We sell survey instruments from a catalogue to small surveying firms, forestry schools and field laboratories. They ask for a small fixed-wing mapping drone that one person can launch by hand where there is no runway.

1. Volume: 150 a year.
2. In flying order it is at most 950 mm wide, 550 mm long and 150 mm high, with the propeller turning. It comes apart by hand for a carrying case, with no piece over 650 mm long.
3. It weighs at most 1.0 kg ready to fly with camera and battery, and can take off with a further 0.21 kg of payload.
4. It flies for 1.2 hours on one charge at about 16 m/s, drawing 33 W on average. The supply is 11.1 V, to suit our field chargers.
5. It carries our survey camera, looking straight down: 130 g, body 44 × 40 × 27 mm, lens 28 mm across and 8 mm long, plug on the rear face, 5 V, 0.6 A.
6. An adult throws it at about 10 m/s. It lands on its belly on grass or stubble, sinking at up to 2 m/s, without harm to the camera. A nose-first stop from 5 m/s must not crush the battery.
7. It works in dry weather from −10 to 40 °C, often straight out of a warm car.
8. It flies a planned track by itself. A pilot can take over by 2.4 GHz radio. It reports over the mobile network, broadcasts remote identification, and returns if the link is lost.
9. The propeller cannot start until someone arms it from outside, with the hand at least 200 mm from the blades.
10. In the field, the battery is changed without tools, and the camera without taking the wings off. A damaged wing or a failed servo can be replaced.

---

Stations (s) are millimetres behind the nose. Heights are above the ground it rests on.

## What the throw, the track and the landing ask

**1. Wing area comes from the throw.** I take 0.179 m² with the elevons. At 10 m/s the aircraft of 0.90 kg then needs a lift coefficient of 8.8 / (0.5 × 1.225 × 10² × 0.179) = 0.80. With the extra payload it needs 0.99, close to the stall.

**2. The worst planned flight load is a full pull at cruise.** At a lift coefficient of 1, 16 m/s gives 0.5 × 1.225 × 16² × 0.179 = 28 N, or 14 N a side. In an unplanned fast dive the autopilot's limit allows 33 N.

**3. Energy.** 33 W × 1.2 h = 39.6 Wh. A three-cell pack of 3.6 Ah holds 40.0 Wh. If half the power reaches the air, drag may be 33 × 0.5 / 16 = 1.0 N.

## No tail to break, no propeller in front

**4. A swept flying wing.** With 550 mm of length, a tailed aircraft has about 300 mm of tail arm. At a usual tail volume of 0.5 it needs 0.5 × 0.18 × 0.19 / 0.3 = 0.057 m² of tail, a third of the wing, on a boom that lands in stubble. I sweep the wing by 29.5° instead, with a reflexed section and 2° of washout. Two elevons give pitch and roll, and a plywood fin stands on each tip.

**5. A folding pusher, 127 mm across.** A propeller in front would meet the ground first. Behind the pod it turns between elevon roots 168 mm apart, with 20 mm to spare each side. Its shaft is 65 mm high, so a blade tip passes 2 mm above the ground line. A 178 mm propeller would reach 23 mm below it. The controller brakes the motor before touchdown, and the blades fold aft.

**6. The shaft dips forward by 8°.** This brings the thrust line from about 26 to about 14 mm above the estimated centre of mass, so launch power pitches the nose down less.

## Wings that slide off

**7. Two panels on one joiner.** A one-piece wing would be 850 mm long. Each panel slides onto a carbon tube, 6 × 4 × 230. A 3 mm pin sets its incidence, and a nylon thumb screw turned from inside the pod keeps it on.

**8. Bending path.** A 5 × 2 carbon strip runs from the root rib to the tip. Just outside the plywood web at 110 mm from the centre it carries 10.3 N at 180 mm, or 1,860 N mm. Its section modulus is 8.33 mm³, so it sees 223 MPa without help from foam or film. A 5 × 1 strip would see 446 MPa, and 1,000 MPa in a full pull at 24 m/s. The ends are cut along the ribs, so that the strip fills 1.4 of the root rib's 1.5 mm. Cut square, it would meet the pod's wall with one corner while the other stood only 0.5 mm in the rib. Web and root rib pass the load to the joiner, which sees 2,600 N mm / 17 mm³ = 153 MPa.

**9. Core.** A panel is about 1.04 litres. Solid foam of 150 g/l would weigh 156 g, so 17 pockets from below leave a 1.5 mm roof on ribs, at an estimated 47 g. Solid foam of 30 g/l would save some 16 g, but the dense foam holds thin ribs and firm seats for servo and spar. One 0.04 mm film wraps the core and closes the box. A groove vents every pocket, so warm or cold air does not bulge the skin.

## Moving the surfaces and the air

**10. Elevons.** At 20° and 16 m/s I estimate a hinge moment of 157 Pa × 0.012 m² × 0.0315 m × 0.25 = 0.015 N m. A 13 g servo with a 10 mm arm and a 15 mm horn gives 0.06 × 1.5 = 0.09 N m continuously and 0.27 N m at stall. Its shaft lies parallel to the hinge, so plain pins serve. Tape is hinge and seal in one.

**11. Propeller drive.** Climbing at 4 m/s with 1.1 kg takes 43 W, and drag 16 W. At its peak the motor gives 0.07 N m at 20,000 rpm, or 147 W, of which half is 73 W. Its rated 0.05 N m leaves 52 W, for a steady climb of about 3 m/s. It needs no gearbox. It stands on two ball bearings and a 3 mm aluminium bulkhead, held by the side walls nearly up to shaft height for stiffness.

## Heavy things that must stop gently

**12. Battery.** The pack lies between a 25 mm foam bumper and a low heel pad. The bumper crushes at 180 kPa × 35 × 32 mm = 202 N. Over 17 mm that takes 3.4 J; the 245 g pack at 5 m/s brings 3.1 J. A printed stirrup backs it and hooks behind the front former, so its screws only place it.

**13. Camera.** It stands on a 16 mm foam collar of 867 mm², which takes 140 kPa × 867 mm² × 6.5 mm = 0.79 J. Camera and all the extra payload, 0.34 kg at 2 m/s, bring 0.68 J. Beyond that the body stands on the hatch's rim, with the lens 1 mm above the glass.

**14. Pod.** A frame of 1.5 mm phenolic laminate carries wings, motor and boards. Thin polycarbonate shells close it in. The canopy is held by three magnet pairs, an estimated 25 N. Plywood stringers back the flank where the hand grips. A nylon strip takes the wear of landing.

## Wires and signals

**15. Supply.** The XT60 plug is the main switch. The power board feeds a 30 A controller and three fused 5 V converters: servos; modem and camera; autopilot. Power leads keep mostly to the right wall, modem and nose leads to the left, and rubber grommets guard those that run through a wall.

**16. Antennas and arming.** Control receiver and remote identification sit in opposite wings, the satellite receiver in the nose. An arming switch on the nose's left side breaks the controller's pulse line, 240 mm ahead of the nearest blade tip. The blades pass the thrower's hand as it lets go, so before any throw, tests included, I set the autopilot to keep the motor stopped until 0.2 s after the push ends, 2 m on at 10 m/s, and to start it then only above 5 m/s over the ground, half the throw's speed, as a throw checked in the hand ends its push too. The height this costs is to be tested.

## Making 150 a year

Moulding tools are hard to justify at this volume.

- Shells: vacuum-formed from 1 mm polycarbonate, with 3.5° of draft and no undercuts.
- Nose, camera well, stop, posts, strip: printed in nylon powder; the nose's web has holes that let powder out.
- Frame and horns: routed laminate, with round-ended slots and relief at the tab roots. Bulkhead: laser-cut aluminium.
- Ribs, webs, stringers, fins: laser-cut plywood. Pads: laser-cut foam.
- Cores and elevons: routed foam.
- Power board and autopilot: FR4, soldered.
- Adapter and spinner: turned. Pushrods: bent wire.
- Bought: motor, propeller, servos, carbon, film, radios, controller, pack, plugs.

## Putting it together, and taking it apart

1. Glue floor, formers, deck and bulkhead, with its motor, between the walls; bond in the joiner.
2. Fit controller, modem and boards.
3. Screw saddle and camera well to the frame; glue the belly to them.
4. Fit battery pads and nose, then slide the stop forward and screw it down.
5. Build each wing, iron on its film, tape on the elevon and set its neutral at the clevis.
6. Slide on the wings; fit camera, hatch, propeller, battery and canopy.

In service the canopy peels off, and the pack tilts 28°, slides 9 mm aft and lifts out. A servo comes out from under its stuck-on cover. The frame lifts out by six screws once the stop is out.

## Check against the brief

1. Volume: met; every process suits 150 a year.
2. Size: met. 853 of 950 mm over the fin screws, 485 of 550 mm long, 128 of 150 mm high with a blade upright. The longest piece is a wing with its elevon, about 575 of 650 mm from corner to corner.
3. Mass: 0.90 of 1.0 kg, met only with today's pack; the larger one may weigh 348 g at most. The extra 0.21 kg gives 1.11 kg; its launch is to be tested, and if it sinks, the span must grow toward 950 mm.
4. Endurance: missed by my estimate; the draw is to be tested. The 11.1 V is met, by three cells. 1.2 h needs 33 W and runs the pack flat. With climb, payload and a reserve I expect a survey of about 0.8 h. Before delivery the pack must hold 40 × 1.2 / 0.8 = 60 Wh in denser cells, as half as much again of these would bring the aircraft to 1.02 kg. Its bay, bumper and balance have to be worked out anew. If it outweighs today's 245 g, the loaded throw, already close to the stall, is to be tested at the new mass.
5. Camera: met for fit, in a 45 × 41 mm guide, and for supply, with 1.6 A drawn from a 2 A converter; its view through the 26 mm opening is to be tested, once the buyer has given the lens's angle.
6. Throw: to be tested. Landing: the collar's 0.79 J covers the 0.68 J, but its 121 N puts some 95 g on the camera, whose shock limit must be asked of the buyer; horns and pushrods are to be tested in stubble. Nose-first stop: not shown, as the bumper has only about a tenth in hand and softens in heat; it must be crushed at 40 °C, and made denser if it falls short. Stirrup and nose are to be tested.
7. Temperature: to be tested. The pod is vented, not sealed. A cold pack gives less, so the 60 Wh must be measured at −10 °C.
8. Control and links: fitted; to be tested in flight.
9. Arming: not shown for the whole hand. The switch is 240 mm ahead of the blades, but a palm behind it may come within 200 mm; a grip from ahead must be laid down and measured.
10. Service: met; the camera hatch needs a key.

The model does not yet have the larger pack: it still has the 40 Wh pack in its present bay.

Still open, with what each needs:
- In a fast dive a full pull loads the spar far more than at cruise: at 24 m/s it sees 223 × (24/16)² = 500 MPa. A broken wing can fall on someone, so before any throw, tests included, I set the autopilot to hold every pull to 3 g, the pilot's too. At 1.11 kg that is 33 N, or 223 × 33 / 28 = 263 MPa in the spar and 153 × 33 / 28 = 180 MPa in the joiner. How closely it holds this is to be tested.
- The spar's seat in the root rib is only 1.4 mm long and is to be tested; if it crushes, the rib needs a doubler.
- If the motor brake fails, the blades may strike the ground. The shaft must rise, for which the height limit leaves 22 mm, or the strike be shown harmless.
- In the present bay a larger pack fits only without the bumper, and moves the balance forward. The nose-first stop needs the bumper, so such a pack must wait for the new bay.

design.py (build123d, millimetres) builds the pieces and their assembly, and ends with product, the parts list, where each made piece names the folder of its shop programs. Its other words: bodies: what moves as one, the first standing still; joins: how the copies of a body hold; joints: a tree, each at 0 in the pose drawn; holds_by: the pair that keeps a setting, or hand, or load; loose: taken away before the rest moves; stops: copies that meet at the end of a range; loops: pins that close a linkage; cables: drawn only; order: each copy with the way it comes from, and how far; show: about six seconds of the product at work; in_place: wound, tied or threaded where it sits; yearly: how many are made in a year; spec: the ratings, loads, sizes and flows of such a product; turn: leaves its place by turning; drives: what moves each axis; tools: tool points with their payload; balances: it walks, flies, swims or balances. Part 1 of 3:

FILE: design.py
"""Hand-launched flying-wing mapping drone with a pusher propeller.

Stations are measured aft of the nose (y = -station), x points to the right wing and the wear strip lies on z = 0.
"""

import functools
import math

from build123d import *


# ---------------------------------------------------------------- pod
NOSE_LENGTH = 62
POD_LENGTH = 270
POD_HALF_WIDTH = 45.5
PARTING = 40  # height at which canopy and belly meet
SHELL = 0.7  # least wall of the shells, formed from 1 mm sheet
DRAFT = 3.5
SEAM = 0.2
GLUE = 0.1  # bond line
KEEL = 3  # the flat bottom stands this high on the wear strip
# station, half width, half width of the spine; then shoulder, top, bottom and half width of the keel
POD_ROWS = [
    (NOSE_LENGTH, 31, 29.5, 55, 75, 5.5, 8),
    (80, 33.5, 30.5, 61, 78.5, 3.5, 12),
    (95, 35.5, 31, 63.5, 81, KEEL, 15),
    (140, 40, 32.5, 65, 85.5, KEEL, 22),
    (170, 42.5, 33.5, 65, 87, KEEL, 27),
    (195, 44.5, 33, 65, 87, KEEL, 30),
    (220, POD_HALF_WIDTH, 30, 65, 86.5, KEEL, 31),
    (238, POD_HALF_WIDTH, 25.5, 64.5, 85, KEEL, 31),
    (249, 43.5, 22, 62, 83.5, 6, 27),
    (256, 39.5, 19.5, 59, 82.5, 11, 22),
    (262, 33, 18, 56, 81, 18, 16),
    (POD_LENGTH, 20, 15.5, 51, 79.5, 31, 6),
]
NOSE_TIP = 38  # height
NOSE_CROWN, NOSE_CHIN = 105, 86  # half lengths of the ellipses over and under the nose
PRINT_WALL = 1
NOSE_WEB, POWDER_D, POWDER_X, POWDER_Z = 17, 6, 11, 43  # station of the web behind the tip, and its holes
PITOT_D, PITOT_BOSS = 2, 7  # the duct from the tip to the airspeed sensor
STATIC, STATIC_Z, STATIC_BOSS = 13, 33, 4.4  # the static duct opens in both flanks, where the air passes at the speed of flight
NOZZLE_SEAT, NOZZLE_LEAD_IN = 2.6, 0.5  # ISO 273 coarse round the sensor's nozzles; silicone fills the ring
SHELF_Z, SHELF_FROM, SHELF_TO = 58.5, 38, 52  # the satellite receiver's shelf; the battery is tilted in under it
LUG_X, LUG_Z, LUG_H = 24.5, 26, 9  # by these lugs the nose bears on the walls' ends
INLET_D, INLET_X, INLET_Z, INLET_END = 8, 13, 16, 43  # cooling air
TAIL_SHELF, TAIL_CHIN = 254, 54  # the tail block's front station and the height of its grille
MAGNET_D, MAGNET_T, POST_D, POST_BORE, TONGUE_T = 6, 3, 9, 6.4, 4
FRONT_CATCH = (0, 66.8, 70)  # x, station and height of the canopy's seats
REAR_CATCH = (23, 259, PARTING)
FRONT_PROUD, REAR_PROUD = 0, MAGNET_T / 2  # how far the lower magnets stand out; the flush one lets the canopy slide as it tilts
NAIL, NAIL_Z, NAIL_R = 80, 52.5, 9  # station and height of the centre of the canopy's nail notches
STRIP_FROM, STRIP_FORK, STRIP_KNEE, STRIP_TO, STRIP_RAMP = 96, 148, 182, 243, 8  # stations of the wear strip
STRIP_W, RUNNER_W, RUNNER_X, STRIP_BOND = 8, 5, 36, 0.2  # its stem, its runners beside the hatch, and its mounting tape

# ---------------------------------------------------------------- frame
BAY = 52  # between the side walls
PLATE, BULKHEAD_T = 1.5, 3
TAB_PLAY, RELIEF, TENON = 0.2, 1.6, 10  # of the tabs and slots
PLAY, PIN_SLIP = 0.1, 0.8  # round the carbon tubes and pins; and fore and aft in the locating pin's slot
FLOOR_Z, FLOOR_W, DECK_Z = 12, 39, 50  # undersides
FLOOR_FRONT, FLOOR_TONGUE, FLOOR_EAR = 68, 43, (85, 100, 27.5)  # its tongue passes the front former; stations and reach of the ears for the battery's stop
FRONT_FORMER, MID_FORMER, BULKHEAD = 80, 177.5, 242.5  # stations of their front faces, the bulkhead's along the shaft
FORMER_FOOT, FORMER_TENON_Z = 9, 35
FRONT_FOOT = [(22.5, 7.5), (BAY / 2, 11.5)]  # the front former's lower corner
BULKHEAD_SHOULDER, BULKHEAD_TENONS, BULKHEAD_FOOT = 0, (-8, -22), -30  # heights over the shaft
DECK_TENONS, DECK_TENON_X, DECK_NOTCH = (200, 226), 17, (10, 203)  # half width and station of the notch
WALL_FOOT, WALL_SEAT = 12, 224  # height of the walls' lower edge, and the station where it stands on the camera well
WALL_OUTLINE = [(66.7, 23), (66.7, 46), (80, 53.5), (115, 53.5), (122, 67), (134, 67), (141, 53.5), (235.5, 53.5), (238, 62), (249, 60), (253, 30), (236, 28),
                (230, WALL_FOOT), (130, WALL_FOOT), (86, 21)]
WALL_WINDOWS = [(95, 118, 40, 49), (123, 135, 40, 52), (141, 174, 40, 49), (192, 228, 38.5, 47.5), (100, 150, 21.5, 30.5), (86, 96, 25, 37)]  # stations and heights
FLOOR_WINDOWS, FLOOR_WINDOW_W = [(85, 97), (111, 133), (137, 157)], 20
STRINGER_FROM, STRINGER_TO, STRINGER_Z, STRINGER_TENONS = 100, 218, 34.5, (120, 200)
GROMMET, GROMMET_Z = 165, 23  # where the cables pass the walls
GROMMET_HOLE, GROMMET_BORE, GROMMET_D, GROMMET_FLANGE = 16, 12, 21, 2
SADDLE, WELL_FOOT, SADDLE_SCREW_X, FLOOR_HOLE, FLOOR_SINK = 103, 164, 9, 2.2, 4.1  # stations of the floor's screws
WELL_SCREW, WELL_SCREW_Z, WELL_EAR_R, WELL_EAR_T = 236.5, 44.5, 4, 1.6  # where the camera well is screwed to the walls
WELL_FLANGE = 1.2  # over the hatch
M3_CLEAR, M3_WIDE = 3.2, 3.6  # ISO 273 fine and coarse; the coarse one where a laser or a printer places the other hole
PRESS_HOLE, PRESS_D, NUT_T = 4.2, 5.6, 1.5  # knurled M3 press nuts and standoffs

# ---------------------------------------------------------------- wing
SPAN = 850
SWEEP = 29.5
APEX = 36  # station of the leading edge, carried on to the centre line
CHORD = 181.5  # fore and aft, from the leading edge to the hinge line
ELEVON_CHORD = 32  # square to the hinge line
ELEVON_ROOT = 84
HINGE_GAP = 1
WING_Z = 37.5  # height of the flat underside
HINGE_Z, TRAILING_T = 5, 2  # thickness at the hinge and at the elevon's edge
BEVEL, BEVEL_LAND, THROW = 30, 0.5, 20
LAND, FLAT = 170, 20  # aft of these the top is level for the tape, and the underside is flat
RIB, FIN, FILM, COVER_T, TAPE_T, TAPE_W = 1.5, 1, 0.04, 0.1, 0.05, 19
LAND_Z = HINGE_Z - FILM
# reflexed section, 10% thick, its nose washed out by 2 degrees: distance aft, height at the root and at the tip
AEROFOIL = [
    (LAND, LAND_Z, LAND_Z), (153, 8.4, 8.3), (131, 12.9, 12.6), (109, 16.8, 16.2), (87, 19.6, 18.6), (65, 21.3, 19.6),
    (44, 21.4, 18.8), (22, 19.4, 15), (11, 16.9, 11.3), (5, 14.5, 8.2), (2, 12.6, 6.1), (0, 9.5, 3),
    (2, 6.3, 1.3), (5, 4.1, 0.7), (11, 1.5, 0.2), (FLAT, 0, 0),
]
RIB_WINDOWS = {"root": [(46, 69, 4, 17), (93, 122, 4, 12)], "tip": [(14, 38, 3.5, 10.5), (52, 78, 3.5, 15.5), (82, 108, 3.5, 13)]}  # distances aft and heights
ROOT_GAP = 0.6  # between wing and shells
SPAR_Y, SPAR_Z, SPAR_H, SPAR_T, SPAR_SLOT, SPAR_L = 93.5, 2, 5, 2, 2.5, 454  # the joiner's socket ends 0.3 behind the spar
WEB_X, WEB_FROM, WEB_TO, WEB_H, WEB_T = 110, 156, 205, 13.5, 3  # the plywood web that ties spar and socket together
JOINER, JOINER_Z, JOINER_D, JOINER_BORE, JOINER_L = 183, 6.5, 6, 4, 230  # its station and height in the wing
SOCKET_D, SOCKET_L = 8, 92
PIN, PIN_Z, PIN_D, PIN_L, PIN_OUT = 88, 4, 3, 28, 5  # locating pin
EAR, EAR_Z, EAR_R, EAR_FOOT = 128, 61.5, 5, 28  # station and height of the screw that keeps a wing on
FIN_SCREWS, FIN_SCREW_Z, NUT_POCKET = (45, 115), 7.5, (5, 9, 11.5)
FIN_OUTLINE = [(-1, -1), (-1, 7), (8, 12.5), (30, 18.5), (72, 22), (177, 82.5), (183, 82.5), (181, -8), (150, -8), (30, -1)]
ROOF, CORE_RIB, CORE_END, CELL_CORNER, CELL_FILLET = 1.5, 2, 3, 7, 4
CELL_NOSE, CELL_TAIL, CELL_WALL = 151, 11, 1.5  # y of the pockets' ends, and the foam beside spar, web, socket and pin
CORE_RIBS = (56, WEB_X, 163, 214, 265, 316, 367)  # from the centre line
VENT_DEPTH, VENT_ROWS, VENT_TURNS = 1.5, (115, 67, 26), (-14, 400, 240, 60, 25)  # of the pockets' vent: y of its three runs, and x of its ends and turns

# ---------------------------------------------------------------- elevon drives, all under the wing
SERVO_L, SERVO_W, SERVO_UP, SERVO_DOWN, SERVO_AXIS = 22.8, 12.2, 6.8, 15.9, 6.1  # 13 g micro servo
SERVO_EARS, SERVO_EAR_T, SERVO_EAR_HOLES = 32.3, 2.5, 27.8
SERVO_COLLAR, SERVO_SPLINE, SERVO_TOP, SERVO_LEAD = 4, 4.8, 15, -12
ARM_X, SERVO_Y, ARM, ARM_T, HORN = 200, 64, 10, 1.5, 15
ROD_D, ROD_JOG, ROD_TAIL, ROD_THREAD, CLEVIS_L, CLEVIS_GRIP = 1.6, 5, 6, 10, 20, 7
HORN_FOOT, HORN_TOP, HORN_R = (5, 27), 4.2, 3
LEAD_Y, LEAD_STATION, LEAD_SLIT, LEAD_DEPTH, LEAD_RISE = 50, 210, 3, 7.5, 43  # the servo lead's way to the root
SERVO_PLUG, SERVO_PLUG_X, SERVO_PLUG_TOP = (24, 4, 9), 149, 9.5  # in the lead, in a pocket of its own
RADIO, RADIO_X, RADIO_Y, RADIO_TOP = (22, 14, 4), 147, 67, 4.5  # one in each wing, far from the battery and the modem
SERVO_WINDOW, COVER_LAP = (133, 207, 44, 87), 6  # the film's opening over servo, plug and radio

# ---------------------------------------------------------------- propeller drive
PROP_STATION, PROP_D = 277, 127
SPINNER_D, SPINNER_TIP, TIP_R = 24, 302, 1.5
THRUST_Z, THRUST_ANGLE = 65, 8  # the shaft dips forward, toward the centre of mass
PROP_PITCH, HUB_D, HUB_T, STUD_D, STUD_THREAD = 114, 11, 6, 5, 13  # 5 x 4.5 inch, on the usual M5 seat
YOKE_W, FOLD_R, FOLD_PIN, FOLD, HEEL, HEEL_W = 10, 16, 2, 90, 2.8, 5  # the blades fold aft about two pins
BLADE = [(19, 5, 4), (24, 9, 2.4), (31, 12.5, 1.6), (40, 13, 1.3), (52, 10, 1), (60, 6.5, 0.8), (PROP_D / 2, 2.5, 0.5)]  # radius, chord, thickness
MOTOR_D, MOTOR_L, MOTOR_BASE, MOTOR_FOOT, STATOR_D, STATOR_L = 28, 19.2, 25, 3.5, 22, 8
MOTOR_HOLES = [(8, 0), (-8, 0), (0, 9.5), (0, -9.5)]  # M3 on the usual 16 x 19 cross
SHAFT_D, SHAFT_L, SHAFT_FLAT, BEARING_D, BEARING_W = 3, 26.7, 0.4, 7, 3  # bearings 683ZZ
COLLAR_D, FLANGE_T, ADAPTER_GAP, ADAPTER_BORE, GRUB_AT = 11, 2, 0.5, 7.5, 3.4
SPINNER_RECESS, SPINNER_RECESS_D, SPINNER_THREAD = 6.5, 17, 14.5  # over the propeller's nut, and the depth of its thread

# ---------------------------------------------------------------- payload and electrics
BATTERY, BATTERY_PAD = (35, 105, 32), 2
BUMPER_T, HEEL_PAD = 25, (10, 8)  # ahead of the pack, and behind it; without the bumper, the bay takes a 37 x 132 x 37 pack of steel-cased cells
BATTERY_TILT, BATTERY_DRAW = 28, 9  # lifted by its tab, it is drawn out from under the front magnet
STOP_W, STOP_TOP, STOP_T, STOP_RIB, STOP_RIBS = 40, 49, 1.6, 5.5, (22, 31, 40)  # the stirrup round the pack's front end
STOP_HOOK, STOP_FOOT, STOP_SCREW, STOP_SCREW_X = 38, 2.5, 94, 23  # height of its flanges, and its feet
STRAP, STRAP_W, STRAP_T = 118, 16, 1
CAMERA, CAMERA_BODY, LENS_D, LENS_L = 210, (44, 40, 27), 28, 8  # its station
CAMERA_PLUG, CAMERA_PLUG_Z = (10, 3.5, 8), 10  # on its rear face
PAD, PAD_X = (11, 36, 3), 16  # one on each side of the deck's notch
COLLAR_T, COLLAR_SQUEEZE, GUIDE_TOP = 16, 0.5, 30
CAMERA_SINK, RIM_T, HATCH_FLOOR = 6.5, 1.5, 2.5  # the camera's body sinks so far into the collar, then stands on the hatch's rim with its lens 1 over the glass
HATCH, HATCH_T, HATCH_R, HATCH_SCREW_X, HATCH_GAP = (65, 48), 3, 8, 27, 0.4
WINDOW_D, WINDOW_T, WINDOW_SEAT, APERTURE = 32, 1, 33, 26
HEAD_SEAT, HEAD_DEPTH = 6.5, 1.7  # counterbore for ISO 7380 M3
STACK, STACK_HOLES = 215, 30.5  # station of the boards, on the usual 30.5 square
STANDOFF_L = 4
BOARD_T, BOARD_R, MOUNT_D, MOUNT_L, MOUNT_FOOT = 1.6, 3, 5, 10, 2.5
POWER_BOARD, AUTOPILOT = (58, 33, 20), (40, 19.5, 19.5)  # width, and reach forward and aft of the stack's centre
XT60, XT60_AT, XT60_PITCH = (15.6, 18.3, 8.3), (2.5, 21.5), 7.2  # its pins on the power board
ESC_PADS = {"minus": (20.5, 29.5), "plus": (25.5, 29.5)}
XT60_HOLE, ESC_HOLE = 2.7, 2.15
# JST GH sockets: ways, upright or not, and x, y and turn on the board; unturned, a lying one faces aft
POWER_SOCKETS = {"right servo": (3, False, 25.5, STACK - LEAD_STATION, 90), "left servo": (3, False, -25.5, STACK - LEAD_STATION, -90), "camera": (4, False, 23.8, -15, 0),
                 "modem": (4, False, -18, 29.5, 180), "link": (10, True, -14.6, 22.8, 0), "throttle": (2, True, 24.5, 15, 0), "arming": (2, True, -24.5, 15, 0)}
PILOT_SOCKETS = {"link": (10, True, 0, 15.6, 0), "nose": (6, True, -16, 5.2, 90), "remote id": (4, False, -16, -6.2, -90), "receiver": (4, False, 16, -6.2, 90)}
GH_PITCH, GH_BODY, GH_MATED = 1.25, 4.2, 7.2
ESC, MODEM, SIDE_BAY, SIDE_BAY_Z = (7, 40, 20), (6, 42, 20), 200, 23  # outside the walls, under the wing roots
ANTENNA, ANTENNA_AT, ANTENNA_Z, ANTENNA_FEED = (0.5, 40, 14), 148, 24, -38.8  # on the belly's left flank; x of its lead
SATELLITE, SATELLITE_AT, AIRSPEED = (20, 20, 7), 49, (10, 10, 6)
MOTOR_PLUG, MOTOR_PLUG_PITCH = (5, 20, 13), 3.5  # MR30, on the controller's rear end
ESC_PLUG, ESC_PLUG_PITCH, ESC_PLUG_AT, ESC_PLUG_Z = (5.2, 10.2, 20), 5, 143.5, 48  # XT30; either half passes the grommet
SWITCH, SWITCH_LEVER, SWITCH_TRAVEL = (8.6, 4.4, 4.5), (2, 1.5, 4), 2  # arming switch
SWITCH_AT, SWITCH_TURN = (18, 28, 29), 19  # in the nose's left side, ahead of the battery's stop

COS, SIN, TAN = (f(math.radians(SWEEP)) for f in (math.cos, math.sin, math.tan))
WALL_FACE = BAY / 2 + PLATE
ROOT, TIP = WALL_FACE + RIB, SPAN / 2 - FIN - RIB
CORE_CHORD = CHORD - HINGE_GAP / 2 / COS
ELEVON_END = (SPAN / 2 - FIN - 0.5) / COS
OPENING_END = APEX + CORE_CHORD + POD_HALF_WIDTH * TAN
SERVO_X = ARM_X - SERVO_TOP + ARM_T / 2
HORN_X = ARM_X + ROD_JOG / 2
ARM_PIN, HORN_PIN = Vector(ARM_X, SERVO_Y, SERVO_W / 2 - ARM), Vector(HORN_X, 0, HINGE_Z - HORN)
LINK = math.hypot(ARM_PIN.Y - HORN_PIN.Y, ARM_PIN.Z - HORN_PIN.Z)
LINK_SLOPE = math.degrees(math.asin((ARM_PIN.Z - HORN_PIN.Z) / LINK))
ROD_L = LINK - CLEVIS_L + CLEVIS_GRIP
MOTOR_FACE = BULKHEAD + BULKHEAD_T
ADAPTER_FRONT = MOTOR_FACE + MOTOR_L + ADAPTER_GAP
SEAT = PROP_STATION - HUB_T / 2 - ADAPTER_FRONT
ADAPTER_L = SEAT + HUB_T + STUD_THREAD
SPINNER_L = SPINNER_TIP - PROP_STATION - HUB_T / 2
ELEVON_T = LAND_Z
BELLY_FLOOR = KEEL + SHELL + GLUE
BATTERY_Z = FLOOR_Z + PLATE + BATTERY_PAD
BATTERY_REAR = MID_FORMER - HEEL_PAD[1] + 1  # it squeezes the heel pad; here the aircraft balances at 13% of the mean chord
BATTERY_FRONT = BATTERY_REAR - BATTERY[1]
STOP_FACE = BATTERY_FRONT - BUMPER_T
HATCH_TOP = KEEL + HATCH_T
AIRSPEED_Z = (NOSE_TIP + STATIC_Z) / 2
CAMERA_Z = KEEL + HATCH_FLOOR + COLLAR_T - COLLAR_SQUEEZE
POWER_Z = DECK_Z + PLATE + STANDOFF_L
PILOT_Z = POWER_Z + BOARD_T + MOUNT_L
FLOOR_POINTS = [(side * SADDLE_SCREW_X, -station) for station in (SADDLE, WELL_FOOT) for side in (1, -1)]
STOP_POINTS = [(side * STOP_SCREW_X, -STOP_SCREW) for side in (1, -1)]
STACK_POINTS = [(i * STACK_HOLES / 2, k * STACK_HOLES / 2) for i in (1, -1) for k in (1, -1)]
UP = (Align.CENTER, Align.CENTER, Align.MIN)
DOWN = (Align.CENTER, Align.CENTER, Align.MAX)


def at(x, station, z):
    return Vector(x, -station, z)


def across(station):
    """The plane of a former: x to the right, y up, its normal pointing aft."""
    return Plane.XZ.offset(station)


def lengthwise(x):
    """The plane of a side wall: x forward, y up, its normal pointing to the right."""
    return Plane.YZ.offset(x)


def on_shaft(station):
    """A frame on the propeller's axis, with z aft and y up."""
    return Location(at(0, PROP_STATION, THRUST_Z), (90 - THRUST_ANGLE, 0, 0)) * Pos(0, 0, station - PROP_STATION)


def rib_plane(x):
    """As a side wall's, with its origin under the leading edge at x."""
    return Plane(at(x, APEX + abs(x) * TAN, WING_Z), x_dir=(0, 1, 0), z_dir=(1, 0, 0))


# A wing's own frame: x runs along the hinge line from the centre line, y forward, z up from the underside.
WING = {side: Location(at(0, APEX + CHORD, WING_Z), (0, 0, -side * SWEEP)) for side in (1, -1)}


def in_wing(x, station):
    """Where a point of the plan lies in the right wing's frame."""
    aft = station - APEX - CHORD
    return x * COS + aft * SIN, x * SIN - aft * COS


def in_plan(x, y):
    return x * COS + y * SIN, APEX + CHORD + x * SIN - y * COS


def spar_station(x):
    return APEX + CHORD + x * TAN - SPAR_Y / COS


# ---------------------------------------------------------------- the pod's skin
def even(rows, count=48):
    """Rows at even steps, on curves that pass through the given ones and never overshoot them."""
    steps = [math.hypot(b[0] - a[0], max(abs(v - u) for u, v in zip(a[1:], b[1:]))) for a, b in zip(rows, rows[1:])]
    rates = [[(v - u) / h for u, v in zip(a, b)] for a, b, h in zip(rows, rows[1:], steps)]
    slopes = [rates[0], *([2 * p * q / (p + q) if p * q > 0 else 0 for p, q in zip(a, b)] for a, b in zip(rates, rates[1:])), rates[-1]]
    out = []
    for i in range(count):
        run, k = i * sum(steps) / (count - 1), 0
        while k < len(steps) - 1 and run > steps[k]:
            run, k = run - steps[k], k + 1
        t, h = run / steps[k], steps[k]
        out.append([(1 + 2 * t) * (1 - t) ** 2 * a + t * (1 - t) ** 2 * h * p + t * t * (3 - 2 * t) * b + t * t * (t - 1) * h * q
                    for a, b, p, q in zip(rows[k], rows[k + 1], slopes[k], slopes[k + 1])])
    return out


def poles(row, side):
    """Control points of half a section, from the rim to the centre line; side 1 is the canopy, -1 the belly."""
    _, wide, spine, shoulder, top, bottom, keel = row
    lean = math.tan(math.radians(DRAFT))
    if side < 0:
        deep = PARTING - bottom
        return [(wide, PARTING), (wide - 0.3 * deep * lean, PARTING - 0.3 * deep), (wide - deep * lean, PARTING - 0.75 * deep),
                (keel + 0.55 * (wide - keel), bottom), (keel, bottom), (keel / 2, bottom), (0, bottom)]
    high = shoulder - PARTING
    ledge = wide - high * lean - spine
    turn = min(0.55 * min(spine, top - shoulder), 12)
    return [(wide, PARTING), (wide - 0.45 * high * lean, PARTING + 0.45 * high), (spine + 0.9 * ledge + 0.3, shoulder - 0.2 * high),
            (spine + 0.45 * ledge, shoulder), (spine - 0.1, shoulder + 0.7), (spine - 0.5, shoulder + 3),
            (0.93 * spine - 0.7, top - turn), (0.45 * spine, top), (0, top)]


@functools.cache
def sections(side, wall=0.0):
    """(station, control points) along the pod, lying a wall's thickness inside the skin."""
    rows = even(POD_ROWS)
    net = [poles(row, side) for row in rows]
    out = []
    for i, (row, points) in enumerate(zip(rows, net)):
        fore, aft = max(i - 1, 0), min(i + 1, len(rows) - 1)
        inner = []
        for k, (x, z) in enumerate(points):
            if k == 0 or z == points[-1][1]:
                normal = Vector(0, side) if k else Vector(1, 0)
            else:
                normal = side * Vector(points[k + 1][1] - points[k - 1][1], points[k - 1][0] - points[k + 1][0]).normalized()
            taper = normal.dot(Vector(net[aft][k]) - Vector(net[fore][k])) / (rows[aft][0] - rows[fore][0])
            depth = wall * math.hypot(1, taper)
            inner.append((x - depth * normal.X, z - depth * normal.Y))
        out.append((row[0], inner))
    return out


def arch(station, points):
    """The curve from one rim to the other."""
    both = [at(x, station, z) for x, z in points] + [at(-x, station, z) for x, z in points[-2::-1]]
    return Edge.make_bspline(both, [0] * 3 + list(range(len(both) - 2)) + [len(both) - 3] * 3, 3)


def skirted(curve, side, skirt):
    """An arch, carried on past the rim with its draft and closed."""
    flare = skirt * math.tan(math.radians(DRAFT))
    corners = [curve @ 1, curve @ 1 + Vector(-flare, 0, -side * skirt), curve @ 0 + Vector(flare, 0, -side * skirt), curve @ 0]
    return Wire([curve, *(Edge.make_line(p, q) for p, q in zip(corners, corners[1:]))])


def shell(side):
    """Canopy or belly as it is formed."""
    walls = []
    for (station, outer), (_, inner) in zip(sections(side), sections(side, SHELL)):
        a, b = arch(station, outer), arch(station, inner)
        walls.append(Wire([a, Edge.make_line(a @ 1, b @ 1), b.reversed(), Edge.make_line(b @ 0, a @ 0)]))
    return Solid.make_loft(walls)


@functools.cache
def room(side, wall=SHELL + GLUE, skirt=6):
    """The space inside canopy or belly."""
    return Solid.make_loft([skirted(arch(station, points), side, skirt) for station, points in sections(side, wall)])


@functools.cache
def dome(wall=0.0):
    """The nose: the pod's first section, drawn in along ellipses to the tip."""
    length = NOSE_LENGTH - SEAM - wall

    def share(station, half):
        return math.sqrt((1 - (1 - station / half) ** 2) / (1 - (1 - length / half) ** 2))

    outlines = []
    for k in range(19):
        station = length * (1 - math.cos(math.radians(4.5 + 4.75 * k)))
        wide, over, under = share(station, length) ** 0.93, share(station, NOSE_CROWN), share(station, NOSE_CHIN)
        halves = [[(x * wide, NOSE_TIP + (z - NOSE_TIP) * (over if z > NOSE_TIP else under)) for x, z in sections(side, wall)[0][1]] for side in (1, -1)]
        outlines.append(Wire([arch(station + wall, points) for points in halves]))
    return Solid.make_loft(outlines)


def spigot(wall, lead):
    """The pod's first few millimetres, a wall's thickness inside the skin, carried forward into the nose."""
    rings = [(NOSE_LENGTH - lead, 0), (NOSE_LENGTH, 0), (sections(1)[1][0], 1)]
    return Solid.make_loft([Wire([arch(station, sections(side, wall)[k][1]) for side in (1, -1)]) for station, k in rings], ruled=True)


# ---------------------------------------------------------------- the wing's skin
def aerofoil(x, skin=0.0):
    """The curved part of the section at x, in a rib's plane, or the curve that lies a skin's thickness outside it."""
    out = (x - ROOT) / (TIP - ROOT)
    nose = [row[0] for row in AEROFOIL].index(0)
    run = [math.copysign(math.sqrt(row[0]), k - nose) for k, row in enumerate(AEROFOIL)]
    points = [Vector(-aft, root + (tip - root) * out) for aft, root, tip in AEROFOIL]
    curve = Edge.make_spline(points, parameters=run)
    if skin:
        normals = [Vector(0, 1), *(curve.tangent_at(point).rotate(Axis.Z, 90) for point in points[1:-1]), Vector(0, -1)]
        return Edge.make_spline([point + skin * normal for point, normal in zip(points, normals)], parameters=run)
    return curve


def wing_section(x):
    with BuildSketch() as section:
        with BuildLine():
            curve = aerofoil(x)
            add(curve)
            Polyline(curve @ 1, (-CORE_CHORD, 0), (-CORE_CHORD, LAND_Z), curve @ 0)
        make_face()
    return section.sketch


@functools.cache
def ordinates(x, side):
    points = aerofoil(x).positions([k / 1000 for k in range(1001)])
    nose = max(range(len(points)), key=lambda k: points[k].X)
    return [(-p.X, p.Y) for p in (points[nose::-1] if side > 0 else points[nose:])] + [(CHORD, LAND_Z * (side > 0))]


def skin_height(x, station, side=1):
    """Of the wing's upper (1) or lower (-1) face over its flat underside."""
    aft = min(max(station - APEX - x * TAN, 0.05), CHORD)
    heights = []
    for table in (ordinates(ROOT, side), ordinates(TIP, side)):
        (u0, z0), (u1, z1) = next(pair for pair in zip(table, table[1:]) if pair[1][0] >= aft)
        heights.append(z0 + (z1 - z0) * (aft - u0) / (u1 - u0))
    return heights[0] + (heights[1] - heights[0]) * (x - ROOT) / (TIP - ROOT)


@functools.cache
def root_opening():
    """The opening in the pod's sides through which a wing slides onto the joiner."""
    nose = APEX + WALL_FACE * TAN
    rows = even(POD_ROWS)

    def edge(station, side):
        wide = min(rows, key=lambda row: abs(row[0] - station))[1]
        return -station, WING_Z + side * (max(side * skin_height(x, station, side) for x in (WALL_FACE, wide)) + ROOT_GAP)

    upper = [edge(nose + (OPENING_END - nose) * (k / 16) ** 1.6, 1) for k in range(16, 0, -1)]
    lower = [edge(nose + aft, -1) for aft in (2, 5, 11, FLAT)]
    with BuildSketch() as opening:
        with BuildLine():
            Spline(*upper, (1.2 - nose, WING_Z + skin_height(ROOT, 0)), *lower)
            Line(lower[-1], (-OPENING_END, WING_Z - ROOT_GAP))
            ThreePointArc((-OPENING_END, WING_Z - ROOT_GAP), (-OPENING_END - HINGE_Z / 2 - ROOT_GAP, WING_Z + HINGE_Z / 2), upper[0])
        make_face()
    return opening.sketch


def cut_root_openings():
    for x in (BAY / 2 - 4, 4 - BAY / 2 - POD_HALF_WIDTH):
        with BuildSketch(lengthwise(x)) as opening:
            add(root_opening())
        extrude(opening.sketch, amount=POD_HALF_WIDTH, dir=(1, 0, 0), mode=Mode.SUBTRACT)


# ---------------------------------------------------------------- pod
def make_canopy():
    with BuildPart() as canopy:
        add(shell(1))
        split(bisect_by=Plane.XY.offset(PARTING + SEAM / 2))
        cut_root_openings()
        with Locations(at(0, NAIL, NAIL_Z)):
            Cylinder(NAIL_R, 2 * POD_HALF_WIDTH, rotation=(0, 90, 0), mode=Mode.SUBTRACT)  # a nail notch over each wing
    return canopy.part


def hatch_outline(more=0.0):
    with BuildSketch() as outline:
        RectangleRounded(HATCH[0] + 2 * more, HATCH[1] + 2 * more, HATCH_R + more)
    return outline.sketch


def make_belly():
    with BuildPart() as belly:
        add(shell(-1))
        split(bisect_by=Plane.XY.offset(PARTING - SEAM / 2), keep=Keep.BOTTOM)
        cut_root_openings()
        with BuildSketch(Plane(at(0, CAMERA, KEEL - 1))):
            add(hatch_outline(HATCH_GAP))
        extrude(amount=HATCH_T + 2, mode=Mode.SUBTRACT)
    return belly.part


SWITCH_PLACE = Location(at(-SWITCH_AT[0], *SWITCH_AT[1:]), (0, 0, -SWITCH_TURN)) * Location(Plane((0, 0, 0), x_dir=(0, 1, 0), z_dir=(-1, 0, 0)))


def make_nose():
    _, catch, catch_z = FRONT_CATCH
    with BuildPart() as inside:
        with BuildSketch(across(NOSE_WEB)):
            with Locations((0, NOSE_TIP)):
                Rectangle(NOSE_LENGTH, 2 * NOSE_LENGTH)
            with Locations((POWDER_X, POWDER_Z), (-POWDER_X, POWDER_Z)):
                Circle(POWDER_D / 2, mode=Mode.SUBTRACT)  # let the powder out
        extrude(amount=-PRINT_WALL)
        with Locations(at(0, NOSE_WEB, STATIC_Z)):
            Box(NOSE_LENGTH, NOSE_WEB - STATIC + STATIC_BOSS / 2, STATIC_BOSS, align=(Align.CENTER, Align.MIN, Align.CENTER))
        with Locations(at(0, SHELF_FROM, SHELF_Z)):
            Box(2 * NOSE_LENGTH, SHELF_TO - SHELF_FROM, PRINT_WALL, align=(Align.CENTER, Align.MAX, Align.MAX))
        with Locations(at(0, catch - POST_D, catch_z - TONGUE_T)):
            Box(POST_D, 3.5, 20, align=(Align.CENTER, Align.MAX, Align.MIN))  # the tongue hangs on it
        with Locations(SWITCH_PLACE * Pos(0, 0, 1.5)):
            Box(SWITCH[0] + 3, SWITCH[1] + 3, 10, align=UP)
        add(dome(PRINT_WALL / 2), mode=Mode.INTERSECT)
    with BuildPart() as bore:
        add(spigot(SHELL + GLUE + PRINT_WALL, 4))
        with Locations(*[at(side * (LUG_X + 5), NOSE_LENGTH, LUG_Z) for side in (1, -1)]):
            Box(10, 20, LUG_H, align=UP, mode=Mode.SUBTRACT)  # leaves two lugs in the lip
    with BuildPart() as lip:  # the belly is bonded to it and the canopy rests on it
        add(spigot(SHELL + GLUE, 3))
        add(bore.part, mode=Mode.SUBTRACT)
        with Locations(at(0, NOSE_LENGTH - SEAM - 0.4, catch_z)):
            Box(POST_D + 2, 20, 30, align=(Align.CENTER, Align.MAX, Align.MIN), mode=Mode.SUBTRACT)
    with BuildPart() as nose:
        add(dome())
        add(dome(PRINT_WALL), mode=Mode.SUBTRACT)
        add(lip.part)
        add(inside.part)
        with Locations(at(INLET_X, 0, INLET_Z), at(-INLET_X, 0, INLET_Z)):
            Cylinder(INLET_D / 2, INLET_END, rotation=(90, 0, 90), align=UP, mode=Mode.SUBTRACT)
        with Locations(at(0, NOSE_WEB, NOSE_TIP)):
            Cylinder(PITOT_BOSS / 2, NOSE_WEB - 1, rotation=(-90, 0, 0), align=UP)
            Cylinder(PITOT_D / 2, NOSE_WEB, rotation=(-90, 0, 0), align=UP, mode=Mode.SUBTRACT)
        with Locations(at(0, STATIC, STATIC_Z)):
            Cylinder(PITOT_D / 2, NOSE_LENGTH, rotation=(0, 90, 0), mode=Mode.SUBTRACT)  # joined across, the two ports cancel sideslip
        with Locations(across(NOSE_WEB)), Locations((0, NOSE_TIP), (0, STATIC_Z)):
            CounterSinkHole(NOZZLE_SEAT / 2, NOZZLE_SEAT / 2 + NOZZLE_LEAD_IN, NOSE_WEB - STATIC, 90)
        with Locations(SWITCH_PLACE):
            Box(SWITCH[0] + 2 * SEAM, SWITCH[1] + 2 * SEAM, SWITCH[2], align=UP, mode=Mode.SUBTRACT)
            Box(SWITCH_LEVER[0] + SWITCH_TRAVEL + 1, SWITCH_LEVER[1] + 1, 10, align=UP, mode=Mode.SUBTRACT)
        with BuildSketch(Plane.XY.offset(catch_z)):
            with Locations((0, -catch)):
                Circle(POST_D / 2)
                Rectangle(POST_D, POST_D, align=(Align.CENTER, Align.MIN))  # tongue for the front magnet
        extrude(amount=-TONGUE_T)
        with Locations(at(*FRONT_CATCH)):
            Hole(MAGNET_D / 2 + GLUE, MAGNET_T - FRONT_PROUD)
        cut_root_openings()
    return nose.part


def make_bumper():
    """Covers the pack's whole end."""
    with BuildPart() as bumper:
        with BuildSketch():
            RectangleRounded(BATTERY[0] + 1, BATTERY[2], 1, align=(Align.CENTER, Align.MIN))
        extrude(amount=BUMPER_T)
    return bumper.part


def make_heel_pad():
    """Keeps the pack against the bumper; it is low, so that the pack swings in past it."""
    with BuildPart() as pad:
        with BuildSketch():
            RectangleRounded(BATTERY[0] - 2, HEEL_PAD[0], 1, align=(Align.CENTER, Align.MIN))
        extrude(amount=HEEL_PAD[1])
    return pad.part


def post(seat, proud):
    """Its socket holds a magnet and fits over what stands proud of the one below. It is glued in with the canopy set on the pod, so that the magnets touch."""
    with BuildPart() as part:
        with Locations((0, 0, GLUE)):
            Cylinder(POST_D / 2, 20, align=UP)
        add(room(1).moved(Location(-at(*seat))), mode=Mode.INTERSECT)
        Cylinder(POST_BORE / 2, MAGNET_T + proud, align=UP, mode=Mode.SUBTRACT)
        with Locations((0, 0, GLUE)):
            Cone(POST_BORE / 2 + 0.4, POST_BORE / 2 - 0.1, 0.5, align=UP, mode=Mode.SUBTRACT)
    return part.part


def make_front_post():
    return post(FRONT_CATCH, FRONT_PROUD)


def make_right_post():
    return post(REAR_CATCH, REAR_PROUD)


def make_left_post():
    return mirror(make_right_post(), Plane.YZ)


def make_tail_block():
    """Closes the belly's end, carries the rear magnets, and lets the cooling air out under the spinner."""
    x, catch, _ = REAR_CATCH
    origin = Location(-at(0, POD_LENGTH, PARTING))
    with BuildPart() as grille:
        with BuildSketch(Plane.XZ.offset(-SEAM)):
            with Locations((0, -1)):
                Rectangle(32, TAIL_CHIN - PARTING + 1, align=(Align.CENTER, Align.MIN))
            with Locations((0, on_shaft(POD_LENGTH).position.Z - PARTING)):
                Circle(MOTOR_D / 2 + 1, mode=Mode.SUBTRACT)
            with Locations((0, 4.5)), GridLocations(5, 0, 5, 1):
                SlotOverall(6, 3, rotation=90, mode=Mode.SUBTRACT)
        extrude(amount=-PRINT_WALL)
        add(room(1, SHELL + 3 * GLUE).moved(origin), mode=Mode.INTERSECT)
    with BuildPart() as block:
        with Locations((0, SEAM, 0)):
            Box(2 * POD_HALF_WIDTH, POD_LENGTH - TAIL_SHELF, 1.5, align=(Align.CENTER, Align.MIN, Align.MAX))
            Box(2 * POD_HALF_WIDTH, PRINT_WALL, PARTING, align=(Align.CENTER, Align.MIN, Align.MAX))
        with Locations((x, POD_LENGTH - catch), (-x, POD_LENGTH - catch)):
            Cylinder(POST_D / 2, MAGNET_T, align=DOWN)
            Hole(MAGNET_D / 2 + GLUE, MAGNET_T - REAR_PROUD)
        add(room(-1).moved(origin), mode=Mode.INTERSECT)
        add(grille.part)
    return block.part


@functools.cache
def make_saddle():
    """The battery floor is screwed on its bosses; the frame then places it while it is glued on the keel."""
    with BuildPart() as saddle:
        with BuildSketch():
            RectangleRounded(2 * SADDLE_SCREW_X + 8, 10, 3)
        extrude(amount=PRINT_WALL)
        Box(2 * SADDLE_SCREW_X, PRINT_WALL, FLOOR_Z - BELLY_FLOOR - 1, align=UP)
        with Locations((SADDLE_SCREW_X, 0), (-SADDLE_SCREW_X, 0)):
            Cylinder(2.75, FLOOR_Z - BELLY_FLOOR, align=UP)
        with Locations(*[(side * SADDLE_SCREW_X, 0, FLOOR_Z - BELLY_FLOOR) for side in (1, -1)]):
            CounterSinkHole(0.75, 1.1, FLOOR_Z, 90)
    return saddle.part


def make_camera_well():
    """Frames the opening in the belly, guides the camera in, takes the hatch's screws, and carries the walls in a landing.
    Its foot is screwed to the floor and its ears to the walls, so that the camera's clamping force stays out of the belly."""
    width, length, _ = CAMERA_BODY
    seat, screw, foot, guide = CAMERA - WALL_SEAT, CAMERA - WELL_SCREW, CAMERA - WELL_FOOT, length / 2 + 0.5
    former, under = CAMERA - MID_FORMER, FORMER_FOOT - 0.4
    with BuildPart() as ear:
        with BuildSketch(lengthwise(BAY / 2)):
            Polygon((seat + 3, WALL_FOOT), (seat + 3, GUIDE_TOP), (screw + 0.8 * WELL_EAR_R, WELL_SCREW_Z + 1), (screw - 0.8 * WELL_EAR_R, WELL_SCREW_Z - 1),
                    (seat - 3, WALL_FOOT), align=None)
        extrude(amount=-WELL_EAR_T)
        with Locations(Plane((BAY / 2, screw, WELL_SCREW_Z), z_dir=(1, 0, 0))):
            Cylinder(WELL_EAR_R, 5.5, align=DOWN)
            Hole(2)  # for an M3 heat-set insert
        with Locations((BAY / 2, screw, WELL_SCREW_Z + WELL_EAR_R)):
            Box(1, 2 * WELL_EAR_R, 4, rotation=(0, -20, 0), mode=Mode.SUBTRACT)  # leads it in between the walls
    with BuildPart() as well:
        with BuildSketch(Plane.XY.offset(KEEL)):
            add(hatch_outline(3))
        extrude(amount=HATCH_T + WELL_FLANGE)
        add(room(-1).moved(Location(-at(0, CAMERA, 0))), mode=Mode.INTERSECT)
        with BuildSketch(Plane.XY.offset(HATCH_TOP)):
            RectangleRounded(width + 1 + 2 * PRINT_WALL, length + 1 + 2 * PRINT_WALL, 2 + PRINT_WALL)
        extrude(amount=GUIDE_TOP - HATCH_TOP)
        with Locations((HATCH_SCREW_X, 0, HATCH_TOP), (-HATCH_SCREW_X, 0, HATCH_TOP)):
            Cylinder(4, 5.5, align=UP)
        with Locations((0, seat, HATCH_TOP)):
            Box(2 * WALL_FACE + 2, 6, WALL_FOOT - HATCH_TOP, align=UP)  # seats under the walls
            Box(BAY - 0.6, 6, GUIDE_TOP - HATCH_TOP, align=UP)  # and cheeks between them
        with Locations((0, foot, BELLY_FLOOR)):
            add(make_saddle())
        for side in (1, -1):
            with BuildSketch(lengthwise(side * SADDLE_SCREW_X)):
                Polygon((foot - 2, BELLY_FLOOR), (foot - 2, FLOOR_Z - 1), (former + 2, under), (former - PLATE - 1, under), (guide, FLOOR_Z + 2), (guide, BELLY_FLOOR), align=None)
            extrude(amount=PRINT_WALL, both=True)
        with BuildSketch():
            add(hatch_outline(HATCH_GAP))
        extrude(amount=HATCH_TOP, mode=Mode.SUBTRACT)
        with BuildSketch():
            RectangleRounded(width + 1, length + 1, 2)
            Rectangle(CAMERA_PLUG[0] + 2, length / 2 + CAMERA_PLUG[1] + 0.5, align=(Align.CENTER, Align.MAX))  # the plug's way keys the camera
            with Locations((HATCH_SCREW_X, 0), (-HATCH_SCREW_X, 0)):
                Circle(2)  # for M3 heat-set inserts
        extrude(amount=GUIDE_TOP, mode=Mode.SUBTRACT)
        with BuildSketch(lengthwise(0)):
            with Locations((3, GUIDE_TOP - 9)):
                RectangleRounded(length - 16, 11, 4)  # lightens the guide
        extrude(amount=BAY / 2, both=True, mode=Mode.SUBTRACT)
        add([ear.part, mirror(ear.part, Plane.YZ, mode=Mode.PRIVATE)])
    return well.part


def make_camera_hatch():
    """Its rim enters the well, holds the collar, stiffens the window's seat, and stops the camera's body before the lens reaches the glass."""
    width, length, _ = CAMERA_BODY
    with BuildPart() as hatch:
        with BuildSketch():
            add(hatch_outline())
        extrude(amount=HATCH_T)
        with BuildSketch():
            RectangleRounded(width, length, 3)
        extrude(amount=CAMERA_Z - CAMERA_SINK - KEEL)
        chamfer(hatch.edges().group_by(Axis.Z)[-1], 0.3)
        with BuildSketch(Plane.XY.offset(HATCH_FLOOR)):
            RectangleRounded(width - 2 * RIM_T, length - 2 * RIM_T, 3 - RIM_T)
        extrude(amount=COLLAR_T, mode=Mode.SUBTRACT)
        with Locations((0, 0, HATCH_FLOOR)):
            CounterBoreHole(APERTURE / 2, WINDOW_SEAT / 2, WINDOW_T, HATCH_T)
        with Locations(Plane.XY.rotated((180, 0, 0))), Locations((HATCH_SCREW_X, 0), (-HATCH_SCREW_X, 0)):
            CounterBoreHole(M3_WIDE / 2, HEAD_SEAT / 2, HEAD_DEPTH, HATCH_T)
    return hatch.part


def make_window():
    with BuildPart() as window:
        Cylinder(WINDOW_D / 2, WINDOW_T, align=UP)
    return window.part


def make_lens_collar():
    with BuildPart() as collar:
        with BuildSketch():
            RectangleRounded(*(size - 2 * (RIM_T + SEAM) for size in CAMERA_BODY[:2]), 2)
            Circle(LENS_D / 2, mode=Mode.SUBTRACT)
        extrude(amount=COLLAR_T)
    return collar.part


def make_camera_pad():
    with BuildPart() as pad:
        with BuildSketch():
            RectangleRounded(*PAD[:2], 3)
        extrude(amount=PAD[2])
    return pad.part


def make_battery_pad():
    """Lies under the pack from its front end to the heel pad, and keeps it off the heads of the floor's screws."""
    rear = MID_FORMER - HEEL_PAD[1]
    with BuildPart() as pad:
        with BuildSketch():
            with Locations((0, -(BATTERY_FRONT + rear) / 2)):
                RectangleRounded(BATTERY[0] - 2, rear - BATTERY_FRONT, 3)
            with Locations(*FLOOR_POINTS):
                Circle(2.5, mode=Mode.SUBTRACT)  # for the screwdriver
        extrude(amount=BATTERY_PAD)
    return pad.part


def make_battery_stop():
    """A stirrup that backs the bumper over its whole face. Its cheeks guide the pack, and their flanges hook behind the front former, so that the screws only place it."""
    sole, front, hook, heel = FLOOR_Z + PLATE, STOP_FACE - STOP_T, FRONT_FORMER + PLATE, STOP_SCREW + 4
    inner, reach = STOP_W / 2 - PRINT_WALL, BAY / 2 - SEAM
    with BuildPart() as stop:
        with BuildSketch(lengthwise(inner)):
            Polygon((-front, BATTERY_Z), (-front, STOP_TOP), (-hook - STOP_FOOT, STOP_HOOK), (-heel, sole + 5), (-heel, sole), (-FLOOR_FRONT, sole), align=None)
            window(-STOP_FACE - 5, 3 - BATTERY_FRONT, BATTERY_Z + 6, STOP_HOOK)  # beside the bumper, for the cooling air
        extrude(amount=PRINT_WALL)
        with Locations(at(inner, hook, sole)):
            Box(reach - inner, STOP_FOOT, STOP_HOOK - sole, align=(Align.MIN, Align.MAX, Align.MIN))
            Box(reach - inner, heel - hook, STOP_FOOT, align=(Align.MIN, Align.MAX, Align.MIN))
        with Locations((*STOP_POINTS[0], sole)):
            Hole(M3_WIDE / 2)
        with Locations(at(0, STOP_FACE, BATTERY_Z)):
            Box(inner, STOP_T, STOP_TOP - BATTERY_Z, align=Align.MIN)
        for z in STOP_RIBS:
            with BuildSketch(Plane.XY.offset(z)):
                Polygon((0, -front), (inner, -front), (inner / 2, STOP_RIB - front), (0, STOP_RIB - front), align=None)
            extrude(amount=PRINT_WALL)
        mirror(about=Plane.YZ)
    return stop.part


def make_wear_strip():
    """The landing skid: a stem under the battery, forking into two runners that keep hatch and window off the ground."""
    with BuildPart() as strip:
        with BuildSketch():
            with Locations((0, -(STRIP_FROM + STRIP_FORK) / 2)):
                SlotCenterToCenter(STRIP_FORK - STRIP_FROM, STRIP_W, rotation=90)
            for side in (1, -1):
                way = [Vector(0, -STRIP_FORK), Vector(side * RUNNER_X, -STRIP_KNEE), Vector(side * RUNNER_X, -STRIP_TO)]
                for a, b in zip(way, way[1:]):
                    SlotCenterPoint((a + b) / 2, b, RUNNER_W)
        extrude(amount=4 * KEEL)
        with BuildSketch(Plane.YZ):
            for end, way in ((STRIP_W / 2 - STRIP_FROM, -1), (-RUNNER_W / 2 - STRIP_TO, 1)):
                Polygon(*[(end, 0), (end + way * STRIP_RAMP, 0), (end, KEEL - 1)][::way], align=None)
        extrude(amount=POD_HALF_WIDTH, both=True, mode=Mode.SUBTRACT)
        add(room(-1, -STRIP_BOND), mode=Mode.SUBTRACT)
    return strip.part


# ---------------------------------------------------------------- frame
def tenon(x, y, turn, reach=PLATE):
    """A tab that stands out of an edge, with room for the cutter at its roots."""
    with Locations(Location((x, y), turn)):
        Rectangle(2 * reach, TENON)
        with GridLocations(0, TENON + RELIEF, 1, 2):
            Circle(RELIEF / 2, mode=Mode.SUBTRACT)


def mortise(x, y, turn, thickness=PLATE):
    """A round-ended slot that takes a tab."""
    with Locations((x, y)):
        SlotCenterToCenter(TENON - 0.4, thickness + TAB_PLAY, rotation=turn, mode=Mode.SUBTRACT)


def window(x0, x1, y0, y1, radius=4):
    with Locations(((x0 + x1) / 2, (y0 + y1) / 2)):
        RectangleRounded(abs(x1 - x0), abs(y1 - y0), radius, mode=Mode.SUBTRACT)


def both_sides(points):
    """An outline that is symmetric about y, from its right half."""
    return points + [(-x, y) for x, y in points[::-1]]

def make_side_wall():
    with BuildPart() as wall:
        with BuildSketch() as outline:
            Polygon(*[(-station, z) for station, z in WALL_OUTLINE], align=None)
            fillet(outline.vertices(), 3)
            for front, rear, low, high in WALL_WINDOWS:
                window(-front, -rear, low, high)
            for station in (FRONT_FORMER, MID_FORMER):
                mortise(-station - PLATE / 2, FORMER_TENON_Z - 6 * (station == MID_FORMER), 90)
            for over in BULKHEAD_TENONS:
                bulkhead = (on_shaft(BULKHEAD + BULKHEAD_T / 2) * Pos(0, over)).position
                mortise(bulkhead.Y, bulkhead.Z, 90 - THRUST_ANGLE, BULKHEAD_T)
            for stations, z in ((DECK_TENONS, DECK_Z), (STRINGER_TENONS, STRINGER_Z)):
                for station in stations:
                    mortise(-station, z + PLATE / 2, 0)
            for station, z, diameter in ((JOINER, WING_Z + JOINER_Z, JOINER_D + PLAY), (GROMMET, GROMMET_Z, GROMMET_HOLE), (EAR, EAR_Z, M3_CLEAR),
                                         (WELL_SCREW, WELL_SCREW_Z, M3_WIDE)):
                with Locations((-station, z)):
                    Circle(diameter / 2, mode=Mode.SUBTRACT)
            with Locations((-PIN, WING_Z + PIN_Z)):
                SlotCenterToCenter(PIN_SLIP, PIN_D + PLAY, mode=Mode.SUBTRACT)
        extrude(amount=PLATE)
    return wall.part


def make_stringer():
    """Fills the room between wall and belly under the wing's root, so that the flank stands firm in the thrower's grip."""
    flank = section(room(-1), Plane.XY.offset(STRINGER_Z)).moved(Location((0, 0, -STRINGER_Z)))
    with BuildPart() as stringer:
        with BuildSketch():
            add(flank)
            with Locations((WALL_FACE, -STRINGER_TO)):
                Rectangle(POD_HALF_WIDTH, STRINGER_TO - STRINGER_FROM, align=Align.MIN, mode=Mode.INTERSECT)
            with Locations(*[(WALL_FACE, -station) for station in STRINGER_TENONS]):
                Rectangle(2 * PLATE, TENON)
        extrude(amount=PLATE)
    return stringer.part


def make_front_former():
    """Open from the top down to the floor, which runs through it under the battery's pad."""
    top, notch = FORMER_TENON_Z + TENON, (STOP_W + 2 * TAB_PLAY) / 2
    with BuildPart() as former:
        with BuildSketch() as outline:
            Polygon(*both_sides([*FRONT_FOOT, (BAY / 2, top), (notch, top), (notch, FLOOR_Z)]), align=None)
            fillet(outline.vertices().filter_by(lambda corner: corner.Y != FLOOR_Z), 1)
            for side in (1, -1):
                tenon(side * BAY / 2, FORMER_TENON_Z, 0)
            with Locations((0, FLOOR_Z + (PLATE + TAB_PLAY) / 2)):
                SlotCenterToCenter(FLOOR_TONGUE, PLATE + TAB_PLAY, mode=Mode.SUBTRACT)
        extrude(amount=PLATE)
    return former.part


def make_mid_former():
    with BuildPart() as former:
        with BuildSketch() as outline:
            Polygon(*both_sides([(20, FORMER_FOOT), (BAY / 2, WALL_FOOT), (BAY / 2, DECK_Z)]), align=None)
            fillet(outline.vertices(), 1)
            for side in (1, -1):
                tenon(side * BAY / 2, FORMER_TENON_Z - 6, 0)
                window(side * 3, side * (BAY / 2 - 6), FLOOR_Z + PLATE + HEEL_PAD[0], DECK_Z - 4)
            mortise(0, FLOOR_Z + PLATE / 2, 0)
        extrude(amount=PLATE)
    return former.part


def make_floor():
    first, last, reach = FLOOR_EAR
    with BuildPart() as floor:
        with BuildSketch() as outline:
            waist = [(FLOOR_W / 2, -STRAP - STRAP_W / 2 - 5), (BATTERY[0] / 2, -STRAP - STRAP_W / 2 - 1), (BATTERY[0] / 2, -STRAP + STRAP_W / 2 + 1)]
            ear = [(reach, -last), (reach, -first - 4), (FLOOR_TONGUE / 2, -first)]
            Polygon(*both_sides([(FLOOR_W / 2, -MID_FORMER), *waist, *ear, (FLOOR_TONGUE / 2, -FLOOR_FRONT)]), align=None)
            fillet(outline.vertices(), 2)
            tenon(0, -MID_FORMER, 90)
            for front, rear in FLOOR_WINDOWS:
                window(-FLOOR_WINDOW_W / 2, FLOOR_WINDOW_W / 2, -front, -rear)
            with Locations(*STOP_POINTS):
                Circle(PRESS_HOLE / 2, mode=Mode.SUBTRACT)
        extrude(amount=PLATE)
        with Locations((0, 0, PLATE)), Locations(*FLOOR_POINTS):
            CounterSinkHole(FLOOR_HOLE / 2, FLOOR_SINK / 2, PLATE, 90)
    return floor.part


def under_shaft(z):
    """Where the bulkhead's front face passes a height: how far over the shaft, and at which station."""
    centre, angle = on_shaft(BULKHEAD).position, math.radians(THRUST_ANGLE)
    over = (z - centre.Z) / math.cos(angle)
    return over, -centre.Y - over * math.sin(angle)


def make_deck():
    end, (notch_x, notch) = under_shaft(DECK_Z + PLATE)[1], DECK_NOTCH
    with BuildPart() as deck:
        with BuildSketch() as outline:
            # The notch passes the camera's lead, and lets a key line up with the motor's lower screws.
            Polygon(*both_sides([(notch_x, -notch), (notch_x, -end), (BAY / 2, -end), (BAY / 2, -MID_FORMER)]), align=None)
            fillet(outline.vertices().filter_by(lambda corner: corner.Y > 1 - end or abs(corner.X) > notch_x + 1), 1)
            for side in (1, -1):
                for station in DECK_TENONS:
                    tenon(side * BAY / 2, -station, 0)
                tenon(side * DECK_TENON_X, -end, 90, BULKHEAD_T)
            with Locations(*[(x, y - STACK) for x, y in STACK_POINTS]):
                Circle(PRESS_HOLE / 2, mode=Mode.SUBTRACT)
        extrude(amount=PLATE)
    return deck.part


def motor_holes():
    return [tuple(Vector(point).rotate(Axis.Z, 45))[:2] for point in MOTOR_HOLES]


def make_bulkhead():
    """Square to the shaft, which passes through its origin. It is aluminium, and the walls hold it up to the shaft's height, so that the motor's first mode lies above its top speed."""
    radius, deck = MOTOR_D / 2, under_shaft(DECK_Z + PLATE / 2)[0] - BULKHEAD_T / 2 * math.tan(math.radians(THRUST_ANGLE))
    with BuildPart() as bulkhead:
        with BuildSketch() as outline:
            leg = [(BAY / 2, BULKHEAD_FOOT), (BAY / 2 - 4, BULKHEAD_FOOT), (BAY / 2 - 4, deck - 4)]  # the cooling air passes between its legs
            Polygon(*both_sides([(radius - 4, radius - 2), (BAY / 2, BULKHEAD_SHOULDER), *leg]), align=None)
            fillet(outline.vertices(), 1.5)
            for side in (1, -1):
                for over in BULKHEAD_TENONS:
                    tenon(side * BAY / 2, over, 0)
                mortise(side * DECK_TENON_X, deck, 0, PLATE + 0.45)  # the deck passes it aslant
            Circle(3.5, mode=Mode.SUBTRACT)
            with Locations(*motor_holes()):
                Circle(M3_CLEAR / 2, mode=Mode.SUBTRACT)
        extrude(amount=BULKHEAD_T)
    return bulkhead.part


def tube(outside, bore, length):
    with BuildPart() as part:
        with BuildSketch():
            Circle(outside / 2)
            if bore:
                Circle(bore / 2, mode=Mode.SUBTRACT)
        extrude(amount=length)
        chamfer(part.edges().filter_by(GeomType.CIRCLE), 0.3)
    return part.part


def make_joiner():
    return tube(JOINER_D, JOINER_BORE, JOINER_L)


# ---------------------------------------------------------------- wing
def trimmed(corners, limits):
    """What is left of a convex outline within the limits (a, b, c): a x + b y >= c."""
    for a, b, c in limits:
        kept = []
        for p, q in zip(corners, corners[1:] + corners[:1]):
            u, v = a * p[0] + b * p[1] - c, a * q[0] + b * q[1] - c
            if u >= 0:
                kept.append(p)
            if u * v < 0:
                kept.append(tuple(m + (n - m) * u / (u - v) for m, n in zip(p, q)))
        corners = kept
    return corners


@functools.cache
def cells():
    """The pockets under the wing, each as its limits: two rows between the ribs, one ahead of the spar and one behind, less what pin, socket and servo stand in."""
    def between(inner, outer, rear, front):
        return [(COS, SIN, inner), (-COS, -SIN, -outer), (0, 1, rear), (0, -1, -front)]

    def behind(station, way=1):
        return way * SIN, -way * COS, way * (station - APEX - CHORD)

    halves = [WEB_T / 2 + CELL_WALL if x == WEB_X else CORE_RIB / 2 for x in CORE_RIBS]
    spans = list(zip([ROOT + CORE_END, *(x + half for x, half in zip(CORE_RIBS, halves))], [*(x - half for x, half in zip(CORE_RIBS, halves)), TIP - CORE_END]))
    spar, socket, pin = (width / 2 + CELL_WALL for width in (SPAR_SLOT, SOCKET_D, PIN_D))
    x0, x1, y0, _ = SERVO_WINDOW
    front = [between(*span, SPAR_Y + spar, CELL_NOSE) for span in spans]
    front[0].append(behind(PIN + pin))
    rear = SPAR_Y - spar
    return [
        *front,
        between(spans[0][0], spans[1][1], CELL_TAIL, rear) + [behind(JOINER - socket, -1)],
        between(LEAD_RISE + CELL_WALL, spans[1][1], CELL_TAIL, rear) + [behind(JOINER + socket)],
        between(spans[2][0], TIP, y0, rear) + [behind(JOINER + socket), (-1, 0, CORE_RIB - x0)],
        between(spans[2][0], spans[3][1] - 25, CELL_TAIL, y0 - CORE_RIB),
        between(spans[3][1] - 25 + CORE_RIB, spans[4][1], CELL_TAIL, y0 - CORE_RIB),
        between(ROOT, spans[4][1], y0, rear) + [(1, 0, x1 + CORE_RIB)],
        *[between(*span, CELL_TAIL, rear) for span in spans[5:]],
    ]


def cell_corners(limits, inset):
    return trimmed([(-SPAN, -SPAN), (SPAN, -SPAN), (SPAN, SPAN), (-SPAN, SPAN)], [(a, b, c + inset) for a, b, c in limits])


def cell(limits, hollow):
    """One pocket; its floor follows the upper face."""
    with BuildPart() as pocket:
        with BuildSketch(Plane.XY.offset(-2 * ROOF)):
            Polygon(*cell_corners(limits, CELL_CORNER), align=None)
            offset(amount=CELL_CORNER)
        extrude(amount=WING_Z)
        add(hollow, mode=Mode.INTERSECT)
        fillet(pocket.faces().sort_by(Axis.Z)[-1].edges(), CELL_FILLET)
    return pocket.part
